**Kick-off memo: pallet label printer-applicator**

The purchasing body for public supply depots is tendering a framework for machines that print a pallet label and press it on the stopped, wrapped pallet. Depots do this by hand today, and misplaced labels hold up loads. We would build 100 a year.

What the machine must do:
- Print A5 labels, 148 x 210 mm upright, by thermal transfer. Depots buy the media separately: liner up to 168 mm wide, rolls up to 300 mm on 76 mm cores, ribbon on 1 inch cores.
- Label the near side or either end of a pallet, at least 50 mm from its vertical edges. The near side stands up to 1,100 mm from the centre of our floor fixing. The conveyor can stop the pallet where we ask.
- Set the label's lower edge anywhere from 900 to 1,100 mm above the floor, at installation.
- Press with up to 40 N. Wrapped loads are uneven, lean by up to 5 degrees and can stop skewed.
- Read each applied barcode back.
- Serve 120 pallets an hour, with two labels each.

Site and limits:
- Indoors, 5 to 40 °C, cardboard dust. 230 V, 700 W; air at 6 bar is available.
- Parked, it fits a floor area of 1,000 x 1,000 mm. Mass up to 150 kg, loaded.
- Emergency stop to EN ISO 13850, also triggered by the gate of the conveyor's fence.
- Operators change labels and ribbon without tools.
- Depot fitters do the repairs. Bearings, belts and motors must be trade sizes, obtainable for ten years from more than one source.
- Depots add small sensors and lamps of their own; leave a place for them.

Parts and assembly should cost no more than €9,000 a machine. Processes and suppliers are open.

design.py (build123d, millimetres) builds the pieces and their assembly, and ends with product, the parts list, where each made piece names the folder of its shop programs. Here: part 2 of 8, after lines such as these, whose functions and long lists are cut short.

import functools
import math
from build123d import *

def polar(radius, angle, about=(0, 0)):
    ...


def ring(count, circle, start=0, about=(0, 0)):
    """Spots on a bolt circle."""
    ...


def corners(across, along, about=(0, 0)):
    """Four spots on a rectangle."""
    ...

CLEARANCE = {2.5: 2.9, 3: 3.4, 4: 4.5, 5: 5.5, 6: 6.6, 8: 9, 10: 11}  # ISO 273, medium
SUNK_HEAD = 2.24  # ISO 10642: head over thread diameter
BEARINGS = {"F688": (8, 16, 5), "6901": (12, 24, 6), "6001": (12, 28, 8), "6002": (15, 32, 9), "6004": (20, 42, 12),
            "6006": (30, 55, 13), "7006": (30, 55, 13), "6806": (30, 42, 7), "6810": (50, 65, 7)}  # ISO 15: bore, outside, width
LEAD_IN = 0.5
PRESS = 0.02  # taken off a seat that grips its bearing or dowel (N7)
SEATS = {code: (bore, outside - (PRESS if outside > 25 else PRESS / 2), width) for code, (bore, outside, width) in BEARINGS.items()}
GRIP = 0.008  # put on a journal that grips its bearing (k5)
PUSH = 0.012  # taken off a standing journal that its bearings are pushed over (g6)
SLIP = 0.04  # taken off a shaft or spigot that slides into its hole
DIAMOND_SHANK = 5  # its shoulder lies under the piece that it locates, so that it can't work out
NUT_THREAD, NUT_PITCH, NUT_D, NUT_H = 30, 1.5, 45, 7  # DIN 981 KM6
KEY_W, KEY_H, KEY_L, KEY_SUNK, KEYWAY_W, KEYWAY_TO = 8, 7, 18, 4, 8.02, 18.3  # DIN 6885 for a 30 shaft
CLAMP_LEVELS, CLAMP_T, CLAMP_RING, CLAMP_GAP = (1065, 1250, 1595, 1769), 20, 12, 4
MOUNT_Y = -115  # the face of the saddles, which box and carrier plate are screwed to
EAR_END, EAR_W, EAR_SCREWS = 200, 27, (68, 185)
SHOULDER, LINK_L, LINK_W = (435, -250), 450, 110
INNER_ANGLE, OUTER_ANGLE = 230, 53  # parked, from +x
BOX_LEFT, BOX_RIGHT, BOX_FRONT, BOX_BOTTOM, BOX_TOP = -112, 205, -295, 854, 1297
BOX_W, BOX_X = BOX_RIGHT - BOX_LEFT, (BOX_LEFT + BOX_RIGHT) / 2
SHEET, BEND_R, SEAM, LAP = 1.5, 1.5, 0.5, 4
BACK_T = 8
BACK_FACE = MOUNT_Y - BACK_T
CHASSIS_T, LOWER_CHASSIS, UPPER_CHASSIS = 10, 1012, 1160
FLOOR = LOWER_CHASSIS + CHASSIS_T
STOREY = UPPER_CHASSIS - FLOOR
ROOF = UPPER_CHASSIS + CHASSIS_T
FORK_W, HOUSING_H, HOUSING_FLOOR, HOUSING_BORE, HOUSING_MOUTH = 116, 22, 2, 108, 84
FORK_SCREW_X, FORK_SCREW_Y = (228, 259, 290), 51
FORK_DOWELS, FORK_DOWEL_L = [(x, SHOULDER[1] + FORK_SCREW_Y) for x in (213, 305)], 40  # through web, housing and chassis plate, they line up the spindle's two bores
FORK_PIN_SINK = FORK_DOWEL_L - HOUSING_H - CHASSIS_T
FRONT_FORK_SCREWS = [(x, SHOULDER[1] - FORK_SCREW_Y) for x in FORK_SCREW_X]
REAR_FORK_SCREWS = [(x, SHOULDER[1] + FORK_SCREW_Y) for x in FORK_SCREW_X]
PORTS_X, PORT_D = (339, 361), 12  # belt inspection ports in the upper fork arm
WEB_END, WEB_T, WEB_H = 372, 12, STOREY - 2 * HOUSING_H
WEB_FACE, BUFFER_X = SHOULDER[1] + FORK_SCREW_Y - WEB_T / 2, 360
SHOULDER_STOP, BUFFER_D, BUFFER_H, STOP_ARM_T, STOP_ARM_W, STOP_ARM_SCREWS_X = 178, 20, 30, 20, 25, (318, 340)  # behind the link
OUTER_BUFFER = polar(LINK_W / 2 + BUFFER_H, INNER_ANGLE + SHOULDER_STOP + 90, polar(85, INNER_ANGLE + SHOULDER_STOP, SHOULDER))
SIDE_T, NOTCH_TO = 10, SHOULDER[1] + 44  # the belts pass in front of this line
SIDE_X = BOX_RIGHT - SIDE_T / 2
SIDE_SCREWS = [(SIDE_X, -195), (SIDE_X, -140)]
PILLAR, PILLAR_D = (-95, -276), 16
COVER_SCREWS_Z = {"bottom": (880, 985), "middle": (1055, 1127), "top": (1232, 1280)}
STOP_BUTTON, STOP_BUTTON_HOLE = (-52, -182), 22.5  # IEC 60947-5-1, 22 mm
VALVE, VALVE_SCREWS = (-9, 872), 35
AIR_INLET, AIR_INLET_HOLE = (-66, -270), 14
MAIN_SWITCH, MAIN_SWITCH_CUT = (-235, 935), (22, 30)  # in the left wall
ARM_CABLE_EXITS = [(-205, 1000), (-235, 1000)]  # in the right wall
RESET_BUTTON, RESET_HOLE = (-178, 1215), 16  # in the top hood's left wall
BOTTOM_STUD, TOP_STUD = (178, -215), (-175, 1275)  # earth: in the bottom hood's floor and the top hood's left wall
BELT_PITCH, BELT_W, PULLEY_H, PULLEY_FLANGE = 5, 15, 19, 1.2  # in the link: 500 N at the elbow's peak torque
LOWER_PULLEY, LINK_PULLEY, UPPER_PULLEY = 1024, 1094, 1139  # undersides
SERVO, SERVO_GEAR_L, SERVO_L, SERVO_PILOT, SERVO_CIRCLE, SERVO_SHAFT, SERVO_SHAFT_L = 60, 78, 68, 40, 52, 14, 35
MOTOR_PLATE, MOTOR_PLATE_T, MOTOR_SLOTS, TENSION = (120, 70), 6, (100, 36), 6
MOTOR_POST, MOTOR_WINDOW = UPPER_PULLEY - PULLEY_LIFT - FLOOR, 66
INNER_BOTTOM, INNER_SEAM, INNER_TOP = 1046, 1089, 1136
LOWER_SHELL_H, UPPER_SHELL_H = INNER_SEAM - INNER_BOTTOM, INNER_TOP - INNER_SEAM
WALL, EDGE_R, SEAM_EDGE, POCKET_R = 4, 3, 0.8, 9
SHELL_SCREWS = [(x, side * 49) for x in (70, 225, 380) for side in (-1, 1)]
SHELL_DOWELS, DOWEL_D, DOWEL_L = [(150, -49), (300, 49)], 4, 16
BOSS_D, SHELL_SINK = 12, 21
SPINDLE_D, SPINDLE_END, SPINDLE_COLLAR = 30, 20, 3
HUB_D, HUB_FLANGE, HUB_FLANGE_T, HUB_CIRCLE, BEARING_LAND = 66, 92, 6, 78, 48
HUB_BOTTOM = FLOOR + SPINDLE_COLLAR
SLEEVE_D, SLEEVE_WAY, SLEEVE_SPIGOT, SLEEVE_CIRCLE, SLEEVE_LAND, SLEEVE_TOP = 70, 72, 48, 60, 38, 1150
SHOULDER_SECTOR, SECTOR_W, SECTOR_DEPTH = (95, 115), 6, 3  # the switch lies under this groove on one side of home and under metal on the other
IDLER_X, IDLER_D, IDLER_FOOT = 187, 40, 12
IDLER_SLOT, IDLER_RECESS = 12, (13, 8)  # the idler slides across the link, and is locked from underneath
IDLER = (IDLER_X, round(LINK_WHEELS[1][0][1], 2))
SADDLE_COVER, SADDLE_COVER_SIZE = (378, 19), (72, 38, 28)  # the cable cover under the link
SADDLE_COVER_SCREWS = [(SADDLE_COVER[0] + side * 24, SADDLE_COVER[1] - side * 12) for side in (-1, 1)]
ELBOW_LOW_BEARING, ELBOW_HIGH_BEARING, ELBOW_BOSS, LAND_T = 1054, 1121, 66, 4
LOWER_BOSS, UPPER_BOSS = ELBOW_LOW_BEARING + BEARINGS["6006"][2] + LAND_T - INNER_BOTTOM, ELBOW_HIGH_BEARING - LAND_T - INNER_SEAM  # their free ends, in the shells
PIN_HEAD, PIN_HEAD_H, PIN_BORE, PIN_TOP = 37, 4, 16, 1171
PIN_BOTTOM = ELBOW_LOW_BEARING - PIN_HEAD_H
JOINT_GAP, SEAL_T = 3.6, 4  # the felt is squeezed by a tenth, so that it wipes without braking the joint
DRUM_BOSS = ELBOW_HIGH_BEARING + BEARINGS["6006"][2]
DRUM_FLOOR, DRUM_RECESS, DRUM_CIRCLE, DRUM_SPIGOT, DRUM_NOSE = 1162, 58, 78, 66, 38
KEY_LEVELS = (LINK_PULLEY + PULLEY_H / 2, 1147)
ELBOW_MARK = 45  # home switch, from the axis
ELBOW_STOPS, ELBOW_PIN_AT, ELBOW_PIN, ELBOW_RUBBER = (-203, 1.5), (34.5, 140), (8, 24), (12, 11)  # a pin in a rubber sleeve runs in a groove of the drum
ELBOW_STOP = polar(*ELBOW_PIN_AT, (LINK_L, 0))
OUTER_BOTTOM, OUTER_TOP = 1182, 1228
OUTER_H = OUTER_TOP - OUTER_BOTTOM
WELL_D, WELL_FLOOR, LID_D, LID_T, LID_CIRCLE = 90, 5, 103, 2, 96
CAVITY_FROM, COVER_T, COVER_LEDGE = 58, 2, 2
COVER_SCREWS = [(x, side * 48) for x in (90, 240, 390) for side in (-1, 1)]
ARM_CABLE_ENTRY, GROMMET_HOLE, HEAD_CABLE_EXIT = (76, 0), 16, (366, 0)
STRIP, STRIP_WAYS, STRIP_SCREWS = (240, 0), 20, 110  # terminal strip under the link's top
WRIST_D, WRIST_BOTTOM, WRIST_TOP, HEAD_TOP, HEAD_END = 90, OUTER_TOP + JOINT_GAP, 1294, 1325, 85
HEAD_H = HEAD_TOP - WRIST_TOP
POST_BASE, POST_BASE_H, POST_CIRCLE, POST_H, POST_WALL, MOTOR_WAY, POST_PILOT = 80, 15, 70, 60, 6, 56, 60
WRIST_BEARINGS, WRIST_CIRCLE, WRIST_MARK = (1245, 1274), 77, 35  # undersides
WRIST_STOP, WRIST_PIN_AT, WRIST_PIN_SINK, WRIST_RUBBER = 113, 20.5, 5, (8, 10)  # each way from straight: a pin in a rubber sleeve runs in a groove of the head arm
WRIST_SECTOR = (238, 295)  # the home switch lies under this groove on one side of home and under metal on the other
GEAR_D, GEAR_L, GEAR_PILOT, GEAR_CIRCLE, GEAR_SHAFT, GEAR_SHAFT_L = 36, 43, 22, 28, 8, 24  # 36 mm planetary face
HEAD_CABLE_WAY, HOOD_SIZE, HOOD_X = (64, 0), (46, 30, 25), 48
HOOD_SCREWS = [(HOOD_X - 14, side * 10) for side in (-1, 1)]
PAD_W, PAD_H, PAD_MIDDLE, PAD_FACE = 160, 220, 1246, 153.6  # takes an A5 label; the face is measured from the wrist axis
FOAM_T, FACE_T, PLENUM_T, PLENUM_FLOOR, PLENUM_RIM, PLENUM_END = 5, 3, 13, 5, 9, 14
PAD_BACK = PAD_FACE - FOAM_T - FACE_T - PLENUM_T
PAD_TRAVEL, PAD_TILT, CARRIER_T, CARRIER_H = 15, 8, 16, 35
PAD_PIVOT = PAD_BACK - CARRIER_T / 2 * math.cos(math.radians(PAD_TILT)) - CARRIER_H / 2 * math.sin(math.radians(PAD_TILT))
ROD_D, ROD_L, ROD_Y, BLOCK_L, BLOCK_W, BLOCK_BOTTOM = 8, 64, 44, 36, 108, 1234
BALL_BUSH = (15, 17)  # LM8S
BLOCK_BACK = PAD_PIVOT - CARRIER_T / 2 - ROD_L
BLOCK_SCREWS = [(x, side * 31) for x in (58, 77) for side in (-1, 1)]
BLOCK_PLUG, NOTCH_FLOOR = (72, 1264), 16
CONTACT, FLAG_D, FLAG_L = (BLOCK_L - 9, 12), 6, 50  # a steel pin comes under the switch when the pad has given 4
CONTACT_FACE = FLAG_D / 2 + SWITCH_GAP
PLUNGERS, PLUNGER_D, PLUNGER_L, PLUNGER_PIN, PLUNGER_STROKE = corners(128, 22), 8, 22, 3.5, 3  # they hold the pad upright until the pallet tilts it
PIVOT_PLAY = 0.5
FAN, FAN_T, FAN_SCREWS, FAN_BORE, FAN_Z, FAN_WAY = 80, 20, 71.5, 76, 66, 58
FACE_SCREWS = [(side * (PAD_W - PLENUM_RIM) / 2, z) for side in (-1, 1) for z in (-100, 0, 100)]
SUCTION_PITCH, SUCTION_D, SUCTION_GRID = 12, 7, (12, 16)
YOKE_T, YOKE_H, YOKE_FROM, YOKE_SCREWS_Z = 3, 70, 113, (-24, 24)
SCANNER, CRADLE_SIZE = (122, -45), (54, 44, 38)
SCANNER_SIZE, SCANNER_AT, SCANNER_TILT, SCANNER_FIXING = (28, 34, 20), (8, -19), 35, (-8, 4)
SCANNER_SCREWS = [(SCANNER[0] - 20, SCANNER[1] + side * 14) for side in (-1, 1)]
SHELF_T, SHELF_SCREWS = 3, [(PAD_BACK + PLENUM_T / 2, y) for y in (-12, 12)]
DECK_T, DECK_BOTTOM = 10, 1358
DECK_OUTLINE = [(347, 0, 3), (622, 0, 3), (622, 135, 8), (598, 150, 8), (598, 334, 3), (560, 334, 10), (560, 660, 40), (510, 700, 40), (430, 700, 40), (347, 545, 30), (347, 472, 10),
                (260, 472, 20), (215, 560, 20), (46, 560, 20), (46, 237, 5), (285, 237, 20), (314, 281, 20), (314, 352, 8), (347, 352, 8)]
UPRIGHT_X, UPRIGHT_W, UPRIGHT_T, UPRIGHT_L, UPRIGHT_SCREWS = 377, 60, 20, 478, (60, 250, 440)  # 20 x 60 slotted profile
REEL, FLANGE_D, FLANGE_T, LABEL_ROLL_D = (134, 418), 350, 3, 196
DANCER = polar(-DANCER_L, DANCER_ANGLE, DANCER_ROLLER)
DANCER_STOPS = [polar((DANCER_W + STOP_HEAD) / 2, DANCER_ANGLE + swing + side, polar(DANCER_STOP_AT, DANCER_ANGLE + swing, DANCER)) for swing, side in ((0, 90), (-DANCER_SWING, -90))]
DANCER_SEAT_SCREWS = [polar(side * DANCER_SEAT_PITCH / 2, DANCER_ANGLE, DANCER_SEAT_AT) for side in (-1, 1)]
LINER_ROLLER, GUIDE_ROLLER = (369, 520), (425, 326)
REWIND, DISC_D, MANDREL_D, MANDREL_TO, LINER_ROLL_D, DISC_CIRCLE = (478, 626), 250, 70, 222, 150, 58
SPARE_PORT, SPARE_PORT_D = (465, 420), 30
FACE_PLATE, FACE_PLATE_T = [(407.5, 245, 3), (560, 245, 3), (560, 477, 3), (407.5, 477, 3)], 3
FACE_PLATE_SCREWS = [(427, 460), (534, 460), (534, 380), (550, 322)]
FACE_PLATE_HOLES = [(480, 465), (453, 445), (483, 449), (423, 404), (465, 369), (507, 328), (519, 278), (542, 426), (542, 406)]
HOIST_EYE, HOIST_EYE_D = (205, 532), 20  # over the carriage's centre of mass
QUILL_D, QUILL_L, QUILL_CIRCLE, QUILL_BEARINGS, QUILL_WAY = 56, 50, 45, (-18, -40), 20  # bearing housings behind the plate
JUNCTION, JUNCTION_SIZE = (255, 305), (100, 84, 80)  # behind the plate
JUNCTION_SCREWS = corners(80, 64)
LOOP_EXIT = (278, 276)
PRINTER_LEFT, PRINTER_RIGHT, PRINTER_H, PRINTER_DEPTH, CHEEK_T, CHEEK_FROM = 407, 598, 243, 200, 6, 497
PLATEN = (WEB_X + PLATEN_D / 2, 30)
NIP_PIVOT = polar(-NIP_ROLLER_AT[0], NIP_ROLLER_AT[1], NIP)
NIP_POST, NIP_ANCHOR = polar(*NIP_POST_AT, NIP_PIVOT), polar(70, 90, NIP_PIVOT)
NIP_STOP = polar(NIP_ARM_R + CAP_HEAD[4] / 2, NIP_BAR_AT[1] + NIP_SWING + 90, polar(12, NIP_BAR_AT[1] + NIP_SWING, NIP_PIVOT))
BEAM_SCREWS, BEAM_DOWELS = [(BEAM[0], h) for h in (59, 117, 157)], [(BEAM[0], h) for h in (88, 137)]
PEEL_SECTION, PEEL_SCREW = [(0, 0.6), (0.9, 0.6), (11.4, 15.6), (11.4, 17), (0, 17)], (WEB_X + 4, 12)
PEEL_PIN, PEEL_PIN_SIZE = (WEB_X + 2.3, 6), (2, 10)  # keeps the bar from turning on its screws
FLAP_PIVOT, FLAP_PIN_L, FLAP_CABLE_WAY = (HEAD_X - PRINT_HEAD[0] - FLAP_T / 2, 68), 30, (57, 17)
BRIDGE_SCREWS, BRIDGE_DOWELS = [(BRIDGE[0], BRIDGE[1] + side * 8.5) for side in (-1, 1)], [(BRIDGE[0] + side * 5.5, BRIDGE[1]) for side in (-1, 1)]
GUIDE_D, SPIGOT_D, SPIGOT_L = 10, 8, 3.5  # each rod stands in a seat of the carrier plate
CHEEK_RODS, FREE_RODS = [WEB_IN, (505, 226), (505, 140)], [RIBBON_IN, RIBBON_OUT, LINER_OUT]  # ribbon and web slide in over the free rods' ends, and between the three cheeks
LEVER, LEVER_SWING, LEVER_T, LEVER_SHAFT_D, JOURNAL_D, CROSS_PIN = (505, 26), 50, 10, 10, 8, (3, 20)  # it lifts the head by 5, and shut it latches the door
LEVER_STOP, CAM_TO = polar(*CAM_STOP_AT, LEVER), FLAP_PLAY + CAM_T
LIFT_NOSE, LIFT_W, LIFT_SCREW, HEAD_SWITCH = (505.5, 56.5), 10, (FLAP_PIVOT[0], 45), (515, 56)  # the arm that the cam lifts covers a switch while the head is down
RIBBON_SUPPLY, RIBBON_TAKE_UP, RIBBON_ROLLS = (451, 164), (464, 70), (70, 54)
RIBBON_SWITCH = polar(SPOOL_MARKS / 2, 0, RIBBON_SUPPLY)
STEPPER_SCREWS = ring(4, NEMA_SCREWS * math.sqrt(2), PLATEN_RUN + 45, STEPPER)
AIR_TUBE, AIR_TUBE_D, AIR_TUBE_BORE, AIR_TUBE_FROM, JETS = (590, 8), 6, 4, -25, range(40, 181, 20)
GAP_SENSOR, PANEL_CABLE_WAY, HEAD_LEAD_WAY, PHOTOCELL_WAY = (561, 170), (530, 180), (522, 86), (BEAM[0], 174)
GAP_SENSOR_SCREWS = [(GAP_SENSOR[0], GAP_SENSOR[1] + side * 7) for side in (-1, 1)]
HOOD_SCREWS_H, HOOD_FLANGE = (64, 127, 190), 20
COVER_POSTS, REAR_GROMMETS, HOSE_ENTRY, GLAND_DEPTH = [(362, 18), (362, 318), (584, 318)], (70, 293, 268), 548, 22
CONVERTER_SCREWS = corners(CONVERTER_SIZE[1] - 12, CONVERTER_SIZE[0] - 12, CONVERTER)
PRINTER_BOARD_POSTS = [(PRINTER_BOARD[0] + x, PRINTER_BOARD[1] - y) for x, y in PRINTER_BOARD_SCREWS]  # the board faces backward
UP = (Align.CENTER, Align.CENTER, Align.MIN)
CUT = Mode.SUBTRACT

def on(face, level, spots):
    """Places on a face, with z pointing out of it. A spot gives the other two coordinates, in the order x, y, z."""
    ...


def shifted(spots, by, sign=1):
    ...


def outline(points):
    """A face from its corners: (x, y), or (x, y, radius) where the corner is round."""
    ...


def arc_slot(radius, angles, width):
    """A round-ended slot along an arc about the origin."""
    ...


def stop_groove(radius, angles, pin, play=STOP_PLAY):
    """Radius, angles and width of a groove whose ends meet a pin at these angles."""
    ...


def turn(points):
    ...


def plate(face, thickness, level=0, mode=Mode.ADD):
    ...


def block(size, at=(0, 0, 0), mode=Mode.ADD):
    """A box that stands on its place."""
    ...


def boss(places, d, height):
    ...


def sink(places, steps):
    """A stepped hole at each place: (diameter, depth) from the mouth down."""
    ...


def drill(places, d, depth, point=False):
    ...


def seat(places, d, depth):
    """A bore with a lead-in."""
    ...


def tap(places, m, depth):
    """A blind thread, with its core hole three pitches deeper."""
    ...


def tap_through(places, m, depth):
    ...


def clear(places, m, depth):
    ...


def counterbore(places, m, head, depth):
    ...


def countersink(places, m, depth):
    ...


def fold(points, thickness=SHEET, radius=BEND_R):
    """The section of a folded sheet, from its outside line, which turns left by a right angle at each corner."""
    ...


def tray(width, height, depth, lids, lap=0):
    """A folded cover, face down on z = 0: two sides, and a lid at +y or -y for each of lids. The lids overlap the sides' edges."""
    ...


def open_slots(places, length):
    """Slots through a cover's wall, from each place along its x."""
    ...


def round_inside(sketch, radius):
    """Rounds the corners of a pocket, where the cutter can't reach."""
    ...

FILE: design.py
def belt_housing(floor, open_face):
    """A fork arm's belt housing about the shoulder axis. floor is the level of the thin wall that faces the link."""
    root, level = BOX_RIGHT - SHOULDER[0], HOUSING_H if open_face == "+Z" else 0
    plate(outline([(root, -FORK_W / 2), (0, -FORK_W / 2), (0, FORK_W / 2), (root, FORK_W / 2)]), HOUSING_H)
    boss([Pos()], FORK_W, HOUSING_H)
    plate(outline([(root, -HOUSING_MOUTH / 2), (0, 1 - HOUSING_BORE / 2), (0, HOUSING_BORE / 2 - 1), (root, HOUSING_MOUTH / 2)]), HOUSING_H - HOUSING_FLOOR, 0 if floor else HOUSING_FLOOR, CUT)
    drill(on("+Z", HOUSING_H, [(0, 0)]), HOUSING_BORE, HOUSING_H)
    tap(on(open_face, level, shifted(FRONT_FORK_SCREWS, SHOULDER, -1)), 5, 12)
    clear(on(open_face, level, shifted(REAR_FORK_SCREWS, SHOULDER, -1)), 5, HOUSING_H)
    drill(on(open_face, level, shifted(FORK_DOWELS, SHOULDER, -1)), DOWEL_D + 0.02, HOUSING_H)


def make_lower_housing():
    with BuildPart() as housing:
        belt_housing(HOUSING_H, "-Z")
    return housing.part


def make_upper_housing():
    with BuildPart() as housing:
        belt_housing(0, "+Z")
        drill(on("-Y", -FORK_W / 2, [(x - SHOULDER[0], HOUSING_H / 2) for x in PORTS_X]), PORT_D, 20)
    return housing.part


def pin_seats(length, dowel, diamond, depth):
    """The seats of a dowel and a diamond pin in both ends of a piece."""
    drill(on("-Z", 0, [dowel]) + on("+Z", length, [dowel]), DOWEL_D - PRESS, depth + 2, point=True)
    drill(on("-Z", 0, [diamond]) + on("+Z", length, [diamond]), DIAMOND_SHANK - PRESS, depth + 0.5, point=True)


def make_fork_web():
    with BuildPart() as web:
        block((WEB_END - BOX_RIGHT, WEB_T, WEB_H), ((WEB_END + BOX_RIGHT) / 2 - SHOULDER[0], 0, 0))
        ends = [(x - SHOULDER[0], 0) for x in FORK_SCREW_X]
        tap(on("+Z", WEB_H, ends) + on("-Z", 0, ends), 5, 15)
        diamond, dowel = [(x - SHOULDER[0], 0) for x, _ in FORK_DOWELS]
        pin_seats(WEB_H, dowel, diamond, FORK_PIN_SINK)
        tap_through(on("-Y", -WEB_T / 2, [(BUFFER_X - SHOULDER[0], WEB_H / 2)]), 6, WEB_T)
        countersink(on("-Y", -WEB_T / 2, [(x - SHOULDER[0], WEB_H / 2) for x in STOP_ARM_SCREWS_X]), 6, WEB_T)
    return web.part


def make_stop_arm():  # carries the shoulder's outward buffer; x and y of the machine
    root, left, way = WEB_FACE + WEB_T, STOP_ARM_SCREWS_X[0] - 10, INNER_ANGLE + SHOULDER_STOP
    near, far = polar(-14, way, OUTER_BUFFER), polar(14, way, OUTER_BUFFER)
    with BuildPart() as arm:
        plate(outline([(left, root, 2), (WEB_END, root), (*near, 2), (*far, 2), (*polar(STOP_ARM_W, way + 90, far), 8), (WEB_END - 15, root + STOP_ARM_W, 20), (left, root + STOP_ARM_W, 5)]), STOP_ARM_T)
        tap(on("-Y", root, [(x, STOP_ARM_T / 2) for x in STOP_ARM_SCREWS_X]), 6, 15)
        tap([Pos(*OUTER_BUFFER, STOP_ARM_T / 2) * Rot(0, 0, way - 90) * Rot(0, 90, 0)], 6, 12)
    return arm.part


def make_side_plate():  # y and height
    front, high = BOX_FRONT + SHEET, STOREY - HOUSING_H
    with BuildPart() as side:
        plate(outline([(front, HOUSING_H), (NOTCH_TO, HOUSING_H, 5), (NOTCH_TO, 0), (BACK_FACE, 0), (BACK_FACE, STOREY), (NOTCH_TO, STOREY), (NOTCH_TO, high, 5), (front, high)]), SIDE_T, -SIDE_T / 2)
        ends = [(y, 0) for _, y in SIDE_SCREWS]
        tap(on("+Y", STOREY, ends) + on("-Y", 0, ends), 4, 12)
        tap(on("-X", front, [(z - FLOOR, 0) for z in COVER_SCREWS_Z["middle"]]), 4, 9)
    return side.part


def post(d, length, m, depth):
    """A round bar, tapped at both ends."""
    with BuildPart() as bar:
        turn([(0, 0), (d, 0, LEAD_IN), (d, length, LEAD_IN), (0, length)])
        tap(on("+Z", length, [(0, 0)]) + on("-Z", 0, [(0, 0)]), m, depth)
    return bar.part


def make_pillar():
    return post(PILLAR_D, STOREY, 5, 12)


def make_motor_post():
    return post(PILLAR_D, MOTOR_POST, 5, 12)


def make_motor_plate():
    with BuildPart() as mount:
        with BuildSketch():
            RectangleRounded(*MOTOR_PLATE, 5)
            with Locations(*corners(*MOTOR_SLOTS)):
                SlotCenterToCenter(TENSION, CLEARANCE[5], mode=CUT)
        extrude(amount=MOTOR_PLATE_T)
        seat(on("-Z", 0, [(0, 0)]), SERVO_PILOT, MOTOR_PLATE_T)
        countersink(on("+Z", MOTOR_PLATE_T, ring(4, SERVO_CIRCLE, 45)), 5, MOTOR_PLATE_T)
    return mount.part


BOX_DEPTH = MOUNT_Y - BOX_FRONT
TOP_HOOD = ((ROOF + SEAM + BOX_TOP) / 2, BOX_TOP - ROOF - SEAM)  # middle and height
BOTTOM_HOOD = ((BOX_BOTTOM + LOWER_CHASSIS - SEAM) / 2, LOWER_CHASSIS - SEAM - BOX_BOTTOM)


def cover_place(middle):
    """A box cover lies face down with its top at +y, so its +x is the machine's left."""
    return Plane(origin=(BOX_X, BOX_FRONT, middle), x_dir=(-1, 0, 0), z_dir=(0, 1, 0)).location


def cover_screws(name, middle, sides=("+X", "-X")):
    return [place for side in sides for place in on(side, BOX_W / 2 * (1 if side == "+X" else -1), [(z - middle, BOX_DEPTH - BACK_T / 2) for z in COVER_SCREWS_Z[name]])]


def make_top_hood():
    middle, height = TOP_HOOD
    with BuildPart() as hood:
        tray(BOX_W, height, BOX_DEPTH, [1], LAP)
        clear(cover_screws("top", middle), 4, SHEET)
        drill(on("+Y", height / 2, [(BOX_X - STOP_BUTTON[0], STOP_BUTTON[1] - BOX_FRONT)]), STOP_BUTTON_HOLE, SHEET)
        clear(on("+X", BOX_W / 2, [(TOP_STUD[1] - middle, TOP_STUD[0] - BOX_FRONT)]), 5, SHEET)
        drill(on("+X", BOX_W / 2, [(RESET_BUTTON[1] - middle, RESET_BUTTON[0] - BOX_FRONT)]), RESET_HOLE + 0.2, SHEET)
        with BuildSketch(Plane.YZ.offset(BOX_W / 2)):  # air leaves on the left
            with Locations((0, 60)), GridLocations(12, 0, 6, 1):
                SlotOverall(60, 4, rotation=90)
        extrude(amount=-SHEET, mode=CUT)
    return hood.part


def make_bottom_hood():
    middle, height = BOTTOM_HOOD
    with BuildPart() as hood:
        tray(BOX_W, height, BOX_DEPTH, [-1], LAP)
        clear(cover_screws("bottom", middle), 4, SHEET)
        clear(on("-Z", 0, [(BOX_X - VALVE[0] + side * VALVE_SCREWS / 2, VALVE[1] - middle) for side in (-1, 1)]), 3, SHEET)
        drill(on("-Y", -height / 2, [(BOX_X - VALVE[0], SHEET + 9)]), 9, SHEET)
        drill(on("-Y", -height / 2, [(BOX_X - AIR_INLET[0], AIR_INLET[1] - BOX_FRONT)]), AIR_INLET_HOLE, SHEET)
        clear(on("-Y", -height / 2, [(BOX_X - BOTTOM_STUD[0], BOTTOM_STUD[1] - BOX_FRONT)]), 5, SHEET)
        exits = on("-X", -BOX_W / 2, [(z - middle, y - BOX_FRONT) for y, z in ARM_CABLE_EXITS])
        drill(exits, GROMMET_HOLE, SHEET)
        open_slots(exits, GROMMET_HOLE)
        with BuildSketch(Plane.YZ.offset(BOX_W / 2)):
            with Locations((MAIN_SWITCH[1] - middle, MAIN_SWITCH[0] - BOX_FRONT)):
                Rectangle(*MAIN_SWITCH_CUT[::-1])
        extrude(amount=-SHEET, mode=CUT)
        with BuildSketch(Plane.XZ.offset(height / 2)):  # air enters underneath
            with Locations((20, 110)), GridLocations(12, 0, 10, 1):
                SlotOverall(60, 4, rotation=90)
        extrude(amount=-SHEET, mode=CUT)
    return hood.part


MIDDLE = FLOOR + STOREY / 2
MIDDLE_SCREWS = on("-Z", 0, [(BOX_X - SIDE_X, z - MIDDLE) for z in COVER_SCREWS_Z["middle"]]) + cover_screws("middle", MIDDLE, ["+X"])


def make_middle_cover():
    with BuildPart() as cover:
        extrude(Plane.XZ * fold([(-BOX_W / 2, 0), (BOX_W / 2, 0), (BOX_W / 2, BOX_DEPTH + LAP)]), STOREY / 2 - SEAM, dir=(0, 1, 0), both=True)
        clear(MIDDLE_SCREWS, 4, SHEET)
    return cover.part


# ================================================================ shoulder
def make_spindle():
    thread_from, end = SLEEVE_TOP + 1 - FLOOR, CHASSIS_T - 1
    with BuildPart() as spindle:
        turn([(0, -end), (SPINDLE_END - SLIP, -end, LEAD_IN), (SPINDLE_END - SLIP, 0), (37, 0), (37, SPINDLE_COLLAR), (SPINDLE_D - PUSH, SPINDLE_COLLAR),
              (SPINDLE_D - PUSH, thread_from - 3, LEAD_IN), (27.5, thread_from - 3), (27.5, thread_from), (NUT_THREAD, thread_from), (NUT_THREAD, STOREY, 1),
              (SPINDLE_END - SLIP, STOREY), (SPINDLE_END - SLIP, STOREY + end, LEAD_IN), (0, STOREY + end)])
        tap(on("+Z", STOREY + end, [(0, 0)]) + on("-Z", -end, [(0, 0)]), 8, 22)
    return spindle.part


def make_spindle_cap():
    with BuildPart() as cap:
        turn([(CLEARANCE[8], 0), (44, 0), (44, 6, 1.5), (SUNK_HEAD * 8, 6), (CLEARANCE[8], 6 - (SUNK_HEAD * 8 - CLEARANCE[8]) / 2)])
    return cap.part


def make_shoulder_hub():
    _, outside, width = SEATS["7006"]
    flange, height = INNER_BOTTOM + WALL - HUB_BOTTOM, INNER_SEAM - HUB_BOTTOM
    with BuildPart() as hub:
        turn([(outside, 0, LEAD_IN), (HUB_D - SLIP, 0, LEAD_IN), (HUB_D - SLIP, flange), (HUB_FLANGE, flange), (HUB_FLANGE, flange + HUB_FLANGE_T, LEAD_IN), (HUB_D, flange + HUB_FLANGE_T),
              (HUB_D, height, LEAD_IN), (outside, height, LEAD_IN), (outside, height - width), (BEARING_LAND, height - width), (BEARING_LAND, width), (outside, width)])
        clear(on("+Z", flange + HUB_FLANGE_T, ring(6, HUB_CIRCLE)), 5, HUB_FLANGE_T)
    return hub.part


def make_elbow_sleeve():
    _, outside, width = SEATS["6806"]
    top, height = UPPER_PULLEY - LINK_PULLEY, SLEEVE_TOP - LINK_PULLEY
    with BuildPart() as sleeve:
        turn([(outside, 0, LEAD_IN), (SLEEVE_SPIGOT - SLIP, 0, LEAD_IN), (SLEEVE_SPIGOT - SLIP, PULLEY_H), (SLEEVE_D, PULLEY_H, LEAD_IN), (SLEEVE_D, top, LEAD_IN), (SLEEVE_SPIGOT - SLIP, top),
              (SLEEVE_SPIGOT - SLIP, height, LEAD_IN), (outside, height, LEAD_IN), (outside, height - width), (SLEEVE_LAND, height - width), (SLEEVE_LAND, width), (outside, width)])
        tap(on("-Z", PULLEY_H, ring(4, SLEEVE_CIRCLE)) + on("+Z", top, ring(4, SLEEVE_CIRCLE, 45)), 4, 12)
    return sleeve.part


def spacer(bore, outside, length):
    with BuildPart() as tube:
        turn([(bore, 0), (outside, 0), (outside, length), (bore, length)])
    return tube.part


def spindle_spacer(outside, length, rim=None):
    """A spacer with a lead-in at each end. Its rim keeps it in line in the bore round it until the spindle comes."""
    bore = SPINDLE_D + 0.1
    middle = [(outside, length / 2 - 3), (rim, length / 2 - 3, LEAD_IN), (rim, length / 2 + 3, LEAD_IN), (outside, length / 2 + 3)] if rim else []
    with BuildPart() as tube:
        turn([(bore, 0, LEAD_IN), (outside, 0), *middle, (outside, length), (bore, length, LEAD_IN)])
    return tube.part


def make_shoulder_spacer():
    return spindle_spacer(33.6, LINK_PULLEY - INNER_SEAM)


def make_shim_ring():
    return spacer(SPINDLE_D + 0.2, 34, 1)


def make_hub_spacer():  # matched to the hub, it sets the bearings' preload
    return spindle_spacer(36, INNER_SEAM - HUB_BOTTOM - 2 * BEARINGS["7006"][2], BEARING_LAND - 0.6)


def make_sleeve_spacer():
    return spindle_spacer(33.6, SLEEVE_TOP - LINK_PULLEY - 2 * BEARINGS["6806"][2], SLEEVE_LAND - 0.6)


# ================================================================ inner link
def link_plan(inset=0):
    with BuildSketch() as plan:
        with Locations((LINK_L / 2, 0)):
            SlotCenterToCenter(LINK_L, LINK_W - 2 * inset)
    return plan.sketch


def shell_room():
    """The room in a shell of the inner link, between the bosses of its screws and dowels."""
    with BuildSketch() as room:
        add(link_plan(WALL))
        with Locations(*SHELL_SCREWS, *SHELL_DOWELS):
            Circle(BOSS_D / 2, mode=CUT)
        round_inside(room, POCKET_R)
    return room.sketch


def make_lower_shell():
    with BuildPart() as shell:
        plate(link_plan(), LOWER_SHELL_H)
        fillet(shell.edges().group_by(Axis.Z)[0], EDGE_R)
        chamfer(shell.edges().group_by(Axis.Z)[-1], SEAM_EDGE)
        plate(shell_room(), LOWER_SHELL_H, WALL, CUT)
        boss(on("+Z", WALL, [(LINK_L, 0)]), ELBOW_BOSS, LOWER_BOSS - WALL)
        for width, depth, mode in ((22, WALL + IDLER_FOOT, Mode.ADD), (CLEARANCE[6], WALL + IDLER_FOOT, CUT), (*IDLER_RECESS, CUT)):
            with BuildSketch(), Locations(IDLER):
                SlotCenterToCenter(IDLER_SLOT, width, rotation=90)
            extrude(amount=depth, mode=mode)
        seat(on("-Z", 0, [(0, 0)]), HUB_D, WALL)
        clear(on("+Z", WALL, ring(6, HUB_CIRCLE)), 5, WALL)
        seat(on("-Z", 0, [(LINK_L, 0)]), SEATS["6006"][1], LOWER_BOSS - LAND_T)
        drill(on("-Z", 0, [(LINK_L, 0)]), BEARING_LAND, LOWER_SHELL_H)
        counterbore(on("-Z", 0, SHELL_SCREWS), 4, SHELL_SINK, LOWER_SHELL_H)
        drill(on("+Z", LOWER_SHELL_H, SHELL_DOWELS), DOWEL_D - PRESS, DOWEL_L / 2 + 2, point=True)
        tap_through(on("+Z", WALL, SADDLE_COVER_SCREWS), 4, WALL)
        drill(on("+Z", WALL, [SADDLE_COVER]), GROMMET_HOLE, WALL)  # for the home switch's lead
    return shell.part


def upper_boss():
    """The elbow's bearing boss, with a lobe for the stop pin."""
    with BuildSketch() as plan:
        with Locations((LINK_L, 0)):
            Circle(ELBOW_BOSS / 2)
        with Locations(ELBOW_STOP):
            Circle(ELBOW_PIN[0] - 1)
        round_inside(plan, POCKET_R)
    return plan.sketch


def make_upper_shell():
    with BuildPart() as shell:
        plate(link_plan(), UPPER_SHELL_H)
        fillet(shell.edges().group_by(Axis.Z)[-1], EDGE_R)
        chamfer(shell.edges().group_by(Axis.Z)[0], SEAM_EDGE)
        plate(shell_room(), UPPER_SHELL_H - WALL, 0, CUT)
        plate(upper_boss(), UPPER_SHELL_H - UPPER_BOSS, UPPER_BOSS)
        drill(on("+Z", UPPER_SHELL_H, [(0, 0)]), SLEEVE_WAY, WALL)
        seat(on("+Z", UPPER_SHELL_H, [(LINK_L, 0)]), SEATS["6006"][1], UPPER_SHELL_H - UPPER_BOSS - LAND_T)
        drill(on("+Z", UPPER_SHELL_H, [(LINK_L, 0)]), BEARING_LAND, UPPER_SHELL_H)
        tap(on("-Z", 0, SHELL_SCREWS), 4, 10)
        drill(on("-Z", 0, SHELL_DOWELS), DOWEL_D + 0.02, DOWEL_L / 2 + 2, point=True)
        tap_through(on("+Z", UPPER_SHELL_H, [(LINK_L - ELBOW_MARK, 0)]), 5, WALL)
        drill(on("+Z", UPPER_SHELL_H, [ELBOW_STOP]), ELBOW_PIN[0] - PRESS, ELBOW_PIN[1] / 2 + 2, point=True)
    return shell.part


IDLER_SEAT = LINK_PULLEY + 0.5 - INNER_BOTTOM - WALL - IDLER_FOOT
IDLER_TOP = IDLER_SEAT + 2 * BEARINGS["6002"][2]


def make_idler_post():
    with BuildPart() as idler:
        turn([(0, 0), (20, 0, LEAD_IN), (20, IDLER_SEAT), (15, IDLER_SEAT), (15, IDLER_TOP - 0.2, LEAD_IN), (0, IDLER_TOP - 0.2)])
        tap(on("-Z", 0, [(0, 0)]) + on("+Z", IDLER_TOP - 0.2, [(0, 0)]), 6, 13)
    return idler.part


def make_idler_roller():
    _, outside, width = SEATS["6002"]
    with BuildPart() as roller:
        turn([(outside, 0, LEAD_IN), (IDLER_D, 0, LEAD_IN), (IDLER_D, 2 * width, LEAD_IN), (outside, 2 * width, LEAD_IN)])
    return roller.part


def make_cable_cover():
    length, width, height = SADDLE_COVER_SIZE
    with BuildPart() as cover:
        with BuildSketch():
            RectangleRounded(length, width, 6)
        extrude(amount=-height)
        fillet(cover.edges().group_by(Axis.Z)[0], 5)
        with BuildSketch(Plane.YZ):  # the arm cable lies in this channel
            SlotOverall(30, 11, rotation=90)
        extrude(amount=length, both=True, mode=CUT)
        drill(on("+Z", 0, [(0, 0)]), GROMMET_HOLE + 4, 3)
        counterbore(on("-Z", -height, shifted(SADDLE_COVER_SCREWS, SADDLE_COVER, -1)), 4, height - 8, height)
    return cover.part


# ================================================================ elbow
def make_elbow_pin():
    thread_from, length = DRUM_FLOOR - PIN_BOTTOM, PIN_TOP - PIN_BOTTOM
    with BuildPart() as pin:
        turn([(PIN_BORE, 0), (PIN_HEAD, 0, LEAD_IN), (PIN_HEAD, PIN_HEAD_H), (SPINDLE_D, PIN_HEAD_H), (SPINDLE_D, thread_from - 3), (27.5, thread_from - 3), (27.5, thread_from),
              (NUT_THREAD, thread_from), (NUT_THREAD, length, 1), (PIN_BORE, length)])
        with BuildSketch(Plane.YZ.offset(SPINDLE_D / 2 - KEY_SUNK)):
            with Locations(*[(0, z - PIN_BOTTOM) for z in KEY_LEVELS]):
                SlotOverall(KEY_L - PRESS, KEY_W - PRESS, rotation=90)
        extrude(amount=KEY_H, mode=CUT)
    return pin.part


def make_long_elbow_spacer():
    return spacer(SPINDLE_D + 0.1, 37, LINK_PULLEY - ELBOW_LOW_BEARING - BEARINGS["6006"][2])


def make_short_elbow_spacer():  # faced to suit the closed shells, so that the nut doesn't load the balls
    return spacer(SPINDLE_D + 0.1, 37, ELBOW_HIGH_BEARING - LINK_PULLEY - PULLEY_H)


ELBOW_GROOVE = stop_groove(ELBOW_PIN_AT[0], [INNER_ANGLE + ELBOW_PIN_AT[1] - OUTER_ANGLE - 360 - angle for angle in ELBOW_STOPS[::-1]], ELBOW_RUBBER[0])
ELBOW_GROOVE_DEPTH = 10


def make_elbow_drum():  # its nose bears on the inner ring, and widens at 45 degrees to leave a wall behind the keyway
    low, floor, top = INNER_TOP + JOINT_GAP - DRUM_BOSS, DRUM_FLOOR - DRUM_BOSS, OUTER_BOTTOM - DRUM_BOSS
    with BuildPart() as drum:
        turn([(SPINDLE_D + 0.02, 0, LEAD_IN), (DRUM_NOSE, 0), (DRUM_NOSE + 2 * low, low), (LINK_W, low, 1), (LINK_W, top, 1), (DRUM_SPIGOT - SLIP, top), (DRUM_SPIGOT - SLIP, top + 3, LEAD_IN),
              (DRUM_RECESS, top + 3), (DRUM_RECESS, floor), (SPINDLE_D + 0.02, floor)])
        block((KEYWAY_TO, KEYWAY_W, floor), (KEYWAY_TO / 2, 0, 0), CUT)
        tap(on("+Z", top, ring(6, DRUM_CIRCLE, 30)), 5, 13)
        plate(arc_slot(*ELBOW_GROOVE), ELBOW_GROOVE_DEPTH, low, CUT)
        drill(on("-Z", low, [polar(ELBOW_MARK, INNER_ANGLE + 180 - OUTER_ANGLE)]), 6.6, SECTOR_DEPTH, point=True)  # the home switch's mark reaches to the stop, so home is always sought toward it
    return drum.part


def make_elbow_seal():
    return spacer(96, LINK_W - 6, SEAL_T)


def make_wrist_seal():
    return spacer(POST_BASE + 3, WRIST_D - 1, SEAL_T)


# ================================================================ outer link
def cavity_plan(inset):
    with BuildSketch() as plan:
        half = LINK_W / 2 - inset
        add(outline([(CAVITY_FROM + inset - WALL, -half, POCKET_R + WALL - inset), (LINK_L, -half), (LINK_L, half), (CAVITY_FROM + inset - WALL, half, POCKET_R + WALL - inset)]))
        with Locations((LINK_L, 0)):
            Circle(half)
    return plan.sketch


def make_outer_link():
    with BuildSketch() as room:
        add(cavity_plan(WALL))
        with Locations(*COVER_SCREWS):
            Circle(BOSS_D / 2 - 1, mode=CUT)
        round_inside(room, POCKET_R)
    with BuildPart() as link:
        plate(link_plan(), OUTER_H)
        fillet(link.edges().group_by(Axis.Z)[-1], EDGE_R)
        chamfer(link.edges().group_by(Axis.Z)[0], SEAM_EDGE)
        plate(room.sketch, OUTER_H - WALL, 0, CUT)
        plate(cavity_plan(COVER_LEDGE), COVER_T, 0, CUT)
        sink(on("+Z", OUTER_H, [(0, 0)]), [(LID_D, 0), (LID_D, LID_T), (WELL_D, LID_T), (WELL_D, OUTER_H - WELL_FLOOR)])
        seat(on("-Z", 0, [(0, 0)]), DRUM_SPIGOT, WELL_FLOOR)
        clear(on("-Z", 0, ring(6, DRUM_CIRCLE, 30)), 5, WELL_FLOOR)
        tap(on("+Z", OUTER_H - LID_T, ring(2, LID_CIRCLE)), 3, 8)
        tap(on("-Z", COVER_T, COVER_SCREWS), 3, 8)
        seat(on("+Z", OUTER_H, [(LINK_L, 0)]), POST_PILOT, WALL)
        clear(on("+Z", OUTER_H, ring(4, POST_CIRCLE, 45, (LINK_L, 0))), 4, WALL)
        clear(on("+Z", OUTER_H, [(LINK_L - WRIST_MARK, 0)]), 6, WALL)
        drill(on("+Z", OUTER_H, [ARM_CABLE_ENTRY]), GROMMET_HOLE, WALL)
        tap_through(on("+Z", OUTER_H, [HEAD_CABLE_EXIT]), 12, WALL)
        tap_through(on("+Z", OUTER_H, [(STRIP[0] + side * STRIP_SCREWS / 2, STRIP[1]) for side in (-1, 1)]), 3, WALL)
    return link.part


def make_link_cover():
    with BuildPart() as cover:
        plate(cavity_plan(COVER_LEDGE + 0.4), COVER_T)
        clear(on("-Z", 0, COVER_SCREWS), 3, COVER_T)
    return cover.part


def make_elbow_lid():
    with BuildPart() as lid:
        Cylinder(LID_D / 2 - 0.3, LID_T, align=UP)
        clear(on("+Z", LID_T, ring(2, LID_CIRCLE)), 3, LID_T)
    return lid.part

# ================================================================ wrist and pad
def make_wrist_post():
    bore, _, width = BEARINGS["6810"]
    low, groove = WRIST_BEARINGS[0] - OUTER_TOP, WRIST_BEARINGS[1] + width - OUTER_TOP
    with BuildPart() as post_:
        turn([(MOTOR_WAY, -3), (POST_PILOT - SLIP, -3, LEAD_IN), (POST_PILOT - SLIP, 0), (POST_BASE, 0), (POST_BASE, POST_BASE_H, LEAD_IN), (54, POST_BASE_H), (54, low), (bore, low),
              (bore, groove), (47, groove), (47, groove + 2.15), (bore, groove + 2.15), (bore, POST_H, LEAD_IN),  # groove for a DIN 471 circlip
              (12, POST_H), (12, POST_H - 3), (GEAR_PILOT + 0.05, POST_H - 3), (GEAR_PILOT + 0.05, POST_H - POST_WALL), (GEAR_D + 2, POST_H - POST_WALL), (GEAR_D + 2, 12), (MOTOR_WAY, 12)])
        tap_through(on("+Z", POST_BASE_H, ring(4, POST_CIRCLE, 45)), 4, POST_BASE_H)
        tap_through(on("+Z", POST_BASE_H, [(-WRIST_MARK, 0)]), 5, POST_BASE_H)
        countersink(on("+Z", POST_H, ring(4, GEAR_CIRCLE, 45)), 3, POST_WALL)
        drill(on("+Z", POST_H, [(0, -WRIST_PIN_AT)]), DOWEL_D - PRESS, WRIST_PIN_SINK + 0.5, point=True)
    return post_.part


def make_wrist_spacer():
    bore, _, width = BEARINGS["6810"]
    return spacer(bore + 0.1, 54.5, WRIST_BEARINGS[1] - WRIST_BEARINGS[0] - width)


def make_wrist_drum():
    _, outside, width = SEATS["6810"]
    low, high, top = WRIST_BEARINGS[0] - WRIST_BOTTOM, WRIST_BEARINGS[1] - WRIST_BOTTOM, WRIST_TOP - WRIST_BOTTOM
    with BuildPart() as drum:
        turn([(POST_BASE + 2, 0), (WRIST_D, 0, LEAD_IN), (WRIST_D, top, 1), (outside, top, LEAD_IN), (outside, high), (60, high), (60, low + width), (outside, low + width),
              (outside, low - 1, LEAD_IN), (POST_BASE + 2, low - 1)])
        tap(on("+Z", top, ring(4, WRIST_CIRCLE, 45)), 4, 12)
        plate(arc_slot(WRIST_MARK + 1, WRIST_SECTOR, SECTOR_W), SECTOR_DEPTH, low - 1, CUT)
    return drum.part


HEAD_SET_SCREW = 6  # its height in the head arm
WRIST_GROOVE, WRIST_GROOVE_DEPTH = stop_groove(WRIST_PIN_AT, (270 - WRIST_STOP, 270 + WRIST_STOP), WRIST_RUBBER[0]), 8


def make_head_arm():
    with BuildPart() as arm:
        with BuildSketch():
            Circle(WRIST_D / 2)
            add(outline([(0, -WRIST_D / 2), (HEAD_END, -WRIST_D / 2, 6), (HEAD_END, WRIST_D / 2, 6), (0, WRIST_D / 2)]))
        extrude(amount=HEAD_H)
        fillet(arm.edges().group_by(Axis.Z)[-1], EDGE_R)
        boss(on("-Z", 0, [(0, 0)]), SEATS["6810"][1] - 0.1, 2)  # pilot in the drum
        drill(on("-Z", -2, [(0, 0)]), GEAR_SHAFT, 18, point=True)
        plate(arc_slot(*WRIST_GROOVE), WRIST_GROOVE_DEPTH, -2, CUT)
        counterbore(on("+Z", HEAD_H, ring(4, WRIST_CIRCLE, 45)), 4, HEAD_H - 10, HEAD_H)
        counterbore(on("+Z", HEAD_H, BLOCK_SCREWS), 5, HEAD_H - 10, HEAD_H)
        drill(on("+Z", HEAD_H, [HEAD_CABLE_WAY]), 10.5, HEAD_H)
        tap(on("+Z", HEAD_H, HOOD_SCREWS), 3, 8)
        sink(on("+Y", WRIST_D / 2, [(0, HEAD_SET_SCREW)]), [(5.5, 0), (5.5, 28), (5, 28), (5, WRIST_D / 2)])  # set screw on the shaft's flat
    return arm.part


def make_cable_hood():
    length, width, height = HOOD_SIZE
    way = HEAD_CABLE_WAY[0] - HOOD_X
    with BuildPart() as hood:
        with BuildSketch():
            RectangleRounded(length, width, 5)
        extrude(amount=height)
        fillet(hood.edges().group_by(Axis.Z)[-1], 2)
        with BuildSketch(Plane.XZ):  # the head cable's bend
            add(outline([(-length, 0), (way + 4, 0), (way + 4, height - 4, 18), (-length, height - 4)]))
        extrude(amount=3.75, both=True, mode=CUT)
        counterbore(on("+Z", height, shifted(HOOD_SCREWS, (HOOD_X, 0), -1)), 3, height - 6, height)
    return hood.part


def make_guide_block():  # origin: the middle of its back, on the rods' level
    low, high = BLOCK_BOTTOM - PAD_MIDDLE, WRIST_TOP - PAD_MIDDLE
    with BuildPart() as guide:
        side = outline([(-BLOCK_W / 2, low, 3), (BLOCK_W / 2, low, 3), (BLOCK_W / 2, 28, 3), (WRIST_D / 2 - 3, 28, 7), (WRIST_D / 2 - 3, high), (3 - WRIST_D / 2, high), (3 - WRIST_D / 2, 28, 7), (-BLOCK_W / 2, 28, 3)])
        extrude(Plane.YZ * side, BLOCK_L)
        with BuildSketch(Plane.YZ):  # the head cable comes down into this notch
            with Locations((0, high)):
                RectangleRounded(48, 2 * (high - NOTCH_FLOOR), 7)
        extrude(amount=BLOCK_L, mode=CUT)
        drill(on("+X", BLOCK_L, [(y, 0) for y in (-ROD_Y, ROD_Y)]), BALL_BUSH[0] + 0.03, BLOCK_L)
        tap(on("+Z", high, shifted(BLOCK_SCREWS, (BLOCK_BACK, 0), -1)), 5, 12)
        tap(on("+X", BLOCK_L, [(0, 0)]), 4, 11)
        drill(on("+X", BLOCK_L, [(CONTACT[1], 0)]), 2 * CONTACT_FACE, BLOCK_L)
        tap_through(on("+Z", NOTCH_FLOOR, [CONTACT]), 5, NOTCH_FLOOR)
        drill(on("-Y", -BLOCK_W / 2, [(BLOCK_PLUG[0] - BLOCK_BACK, BLOCK_PLUG[1] - PAD_MIDDLE)]), PORT_D, 10, point=True)
    return guide.part


CARRIER_W = PAD_W - 2 * PIVOT_PLAY


def make_pad_carrier():  # origin: the pivot
    with BuildPart() as carrier:
        Box(CARRIER_T, CARRIER_W, CARRIER_H)
        tap_through(on("-X", -CARRIER_T / 2, [(y, 0) for y in (-ROD_Y, ROD_Y)]), 6, CARRIER_T)
        tap_through(on("-X", -CARRIER_T / 2, PLUNGERS), PLUNGER_D, CARRIER_T)
        drill(on("-X", -CARRIER_T / 2, [(CONTACT[1], 0)]), FLAG_D - PRESS, CARRIER_T)
        tap(on("+Y", CARRIER_W / 2, [(0, 0)]) + on("-Y", -CARRIER_W / 2, [(0, 0)]), 5, 11)
    return carrier.part


def pad_room():
    with BuildSketch() as room:
        RectangleRounded(PAD_W - 2 * PLENUM_RIM, PAD_H - 2 * PLENUM_END, POCKET_R)
    return room.sketch


FANS = [(0, side * FAN_Z) for side in (-1, 1)]
FAN_SPOTS = [spot for fan in FANS for spot in corners(FAN_SCREWS, FAN_SCREWS, fan)]


def make_plenum():  # origin: the middle of its back
    with BuildPart() as plenum:
        with BuildSketch():
            RectangleRounded(PAD_W, PAD_H, 3)
        extrude(amount=PLENUM_T)
        plate(pad_room(), PLENUM_T, PLENUM_FLOOR, CUT)
        boss(on("+Z", 0, [(0, 0)]), 12, PLENUM_T)  # bears the face's middle
        drill(on("-Z", 0, FANS), FAN_WAY, PLENUM_FLOOR)
        tap_through(on("-Z", 0, FAN_SPOTS), 4, PLENUM_T)
        tap_through(on("+Z", PLENUM_T, FACE_SCREWS), 3, PLENUM_T)
        for face, x in (("+X", PAD_W / 2), ("-X", -PAD_W / 2)):
            tap_through(on(face, x, [(z, PLENUM_T / 2 + 2) for z in YOKE_SCREWS_Z]), 3, PLENUM_RIM)
        tap(on("-Y", -PAD_H / 2, [(y, PLENUM_T / 2) for _, y in SHELF_SCREWS]), 3, 7.5)
    return plenum.part


def pad_plan():
    with BuildSketch() as plan:
        RectangleRounded(PAD_W, PAD_H, 3)
        with GridLocations(SUCTION_PITCH, SUCTION_PITCH, *SUCTION_GRID):
            Circle(SUCTION_D / 2, mode=CUT)
    return plan.sketch


def make_pad_face():
    with BuildPart() as face:
        plate(pad_plan(), FACE_T)
        countersink(on("+Z", FACE_T, FACE_SCREWS), 3, FACE_T)
    return face.part


def make_pad_foam():  # it presses the label into the hollows of the load's wrap
    with BuildPart() as foam:
        plate(pad_plan(), FOAM_T)
    return foam.part


YOKE_SCREWS = [(PAD_BACK + PLENUM_T / 2 + 2 - PAD_PIVOT, z) for z in YOKE_SCREWS_Z]


def make_yoke_plate():  # origin: the pivot
    with BuildPart() as yoke:
        with BuildSketch():
            with Locations(((YOKE_FROM + PAD_FACE - FOAM_T - 1) / 2 - PAD_PIVOT, 0)):
                RectangleRounded(PAD_FACE - FOAM_T - 1 - YOKE_FROM, YOKE_H, 2)
        extrude(amount=YOKE_T)
        drill(on("+Z", YOKE_T, [(0, 0)]), 6.02, YOKE_T)
        countersink(on("+Z", YOKE_T, YOKE_SCREWS), 3, YOKE_T)
    return yoke.part


def make_scanner_shelf():
    x, y = SCANNER
    with BuildPart() as shelf:
        back, front, near, far = x - CRADLE_SIZE[0] / 2, PAD_BACK + PLENUM_T, y - CRADLE_SIZE[1] / 2, y + CRADLE_SIZE[1] / 2
        plate(outline([(back, near, 3), (front, near, 3), (front, 20, 3), (PAD_BACK - 4, 20, 3), (PAD_BACK - 4, far + 8, 3), (back, far, 3)]), SHELF_T)
        clear(on("+Z", SHELF_T, SCANNER_SCREWS + SHELF_SCREWS), 3, SHELF_T)
    return shelf.part


SCANNER_SEAT = Pos(SCANNER_AT[0], 0, SCANNER_AT[1]) * Rot(0, -SCANNER_TILT, 0)  # in the cradle; the scanner looks along its x
SCANNER_SIDE_SCREWS = [(x, 0) for x in SCANNER_FIXING]


def make_scanner_cradle():  # origin: the middle of its top
    length, width, height = CRADLE_SIZE
    deep, wide, high = SCANNER_SIZE
    with BuildPart() as cradle:
        with BuildSketch():
            RectangleRounded(length, width, 4)
        extrude(amount=-height)
        with Locations(SCANNER_SEAT * Pos(-deep / 2 - 0.3, -wide / 2, 0)):  # open toward the pallet
            Box(length, wide + 0.6, high + 0.6, align=(Align.MIN, Align.MIN, Align.CENTER), mode=CUT)
        clear([SCANNER_SEAT * p for p in on("-Y", -width / 2, SCANNER_SIDE_SCREWS)], 3, (width - wide) / 2)
        drill(on("-X", -length / 2, [(0, -27)]), 7, length / 2)  # for the lead
        drill(on("+Z", 0, shifted(SCANNER_SCREWS, SCANNER, -1)), 2.3, 12)
    return cradle.part


# ================================================================ carrier plate and reels
QUILLS = [REWIND, RIBBON_TAKE_UP, DANCER]
QUILL_SCREWS = [spot for quill in QUILLS for spot in ring(3, QUILL_CIRCLE, 90, quill)]
DECK_SCREWS = [(x, z + CLAMP_T / 2 - DECK_BOTTOM) for x in EAR_SCREWS for z in CLAMP_LEVELS[2:]]
HOOD_SCREW_SPOTS = [(PRINTER_LEFT + HOOD_FLANGE - 7, h) for h in HOOD_SCREWS_H]
UPRIGHT_SPOTS = [(UPRIGHT_X + 10, h) for h in UPRIGHT_SCREWS]
SPIGOT_SEATS = [*CHEEK_RODS, *FREE_RODS, RIBBON_SUPPLY]


def make_carrier_plate():  # its face is z = 0
    front, rear = functools.partial(on, "+Z", 0), functools.partial(on, "-Z", -DECK_T)
    with BuildPart() as deck:
        plate(outline(DECK_OUTLINE), DECK_T, -DECK_T)
        countersink(front(DECK_SCREWS), 8, DECK_T)
        countersink(rear([REEL]), 10, DECK_T)
        countersink(rear([LINER_ROLLER, GUIDE_ROLLER]), 6, DECK_T)
        countersink(rear(SPIGOT_SEATS + BRIDGE_SCREWS + BEAM_SCREWS + UPRIGHT_SPOTS), 5, DECK_T)
        drill(front(SPIGOT_SEATS), SPIGOT_D, SPIGOT_L + 0.5, point=True)
        drill(front(BRIDGE_DOWELS + BEAM_DOWELS), DOWEL_D + 0.02, DECK_T)
        drill(front([PEEL_PIN]), PEEL_PIN_SIZE[0] + 0.02, DECK_T)
        countersink(front(COVER_POSTS), 5, DECK_T)
        countersink(front(QUILL_SCREWS), 4, DECK_T)
        countersink(rear([PEEL_SCREW] + DANCER_SEAT_SCREWS), 4, DECK_T)
        countersink(rear(GAP_SENSOR_SCREWS), 3, DECK_T)
        drill(front(STEPPER_SCREWS), 4.2, DECK_T)  # the play tensions the platen's belt
        tap_through(front(DANCER_STOPS), 6, DECK_T)
        tap_through(front([HEAD_SWITCH, RIBBON_SWITCH]), 5, DECK_T)
        tap_through(front([LEVER_STOP, NIP_STOP, NIP_ANCHOR] + HOOD_SCREW_SPOTS + FACE_PLATE_SCREWS + shifted(JUNCTION_SCREWS, JUNCTION) + CONVERTER_SCREWS), 4, DECK_T)
        tap_through(front(PRINTER_BOARD_POSTS), 3, DECK_T)
        drill(front(QUILLS), QUILL_WAY, DECK_T)
        drill(front([SPARE_PORT]), SPARE_PORT_D + 4, DECK_T)
        drill(front([HOIST_EYE]), HOIST_EYE_D, DECK_T)
        drill(front([PANEL_CABLE_WAY, HEAD_LEAD_WAY, LOOP_EXIT]), GROMMET_HOLE, DECK_T)
        drill(front([PHOTOCELL_WAY]), 11, DECK_T)
        drill(front([PLATEN]), BEARINGS["F688"][1], DECK_T)
        drill(front([LEVER]), JOURNAL_D + 2, DECK_T)
        drill(front([NIP_PIVOT, FLAP_PIVOT]), 8, DECK_T)
        drill(front([AIR_TUBE]), AIR_TUBE_D + 0.1, DECK_T)
    return deck.part


def make_face_plate():
    front = functools.partial(on, "+Z", FACE_PLATE_T)
    with BuildPart() as face:
        plate(outline(FACE_PLATE), FACE_PLATE_T)
        countersink(front(FACE_PLATE_SCREWS), 4, FACE_PLATE_T)
        drill(front(FACE_PLATE_HOLES), 5, FACE_PLATE_T)
        drill(front([SPARE_PORT]), SPARE_PORT_D, FACE_PLATE_T)
        drill(front([GUIDE_ROLLER]), 23, FACE_PLATE_T)
    return face.part


def make_upright():
    with BuildPart() as upright:
        with BuildSketch():
            Rectangle(UPRIGHT_W, UPRIGHT_T)
            with GridLocations(20, 0, 3, 1):
                Circle(2.1, mode=CUT)
                for side in (-1, 1):
                    add(outline([(x, side * y) for x, y in ((-3, 10), (-3, 8), (-5.5, 8), (-5.5, 6.5), (-3, 4), (3, 4), (5.5, 6.5), (5.5, 8), (3, 8), (3, 10))]), mode=CUT)
        extrude(amount=UPRIGHT_L)
        tap(on("+Y", UPRIGHT_T / 2, shifted(UPRIGHT_SPOTS, (UPRIGHT_X, 0), -1)), 5, 12)
    return upright.part


def axle(bar, journal, length, rear, front, m_rear, m_front):
    """A fixed axle with a bearing journal and a thread at each end. length lies between the shoulders, from z = 0."""
    with BuildPart() as shaft:
        turn([(0, -rear), (journal + GRIP, -rear, LEAD_IN), (journal + GRIP, 0), (bar, 0), (bar, length), (journal, length), (journal, length + front, LEAD_IN), (0, length + front)])
        tap(on("-Z", -rear, [(0, 0)]), m_rear, 2.2 * m_rear + 4)
        tap(on("+Z", length + front, [(0, 0)]), m_front, 2.2 * m_front + 4)
    return shaft.part


REEL_WIDTH = BEARINGS["6004"][2]
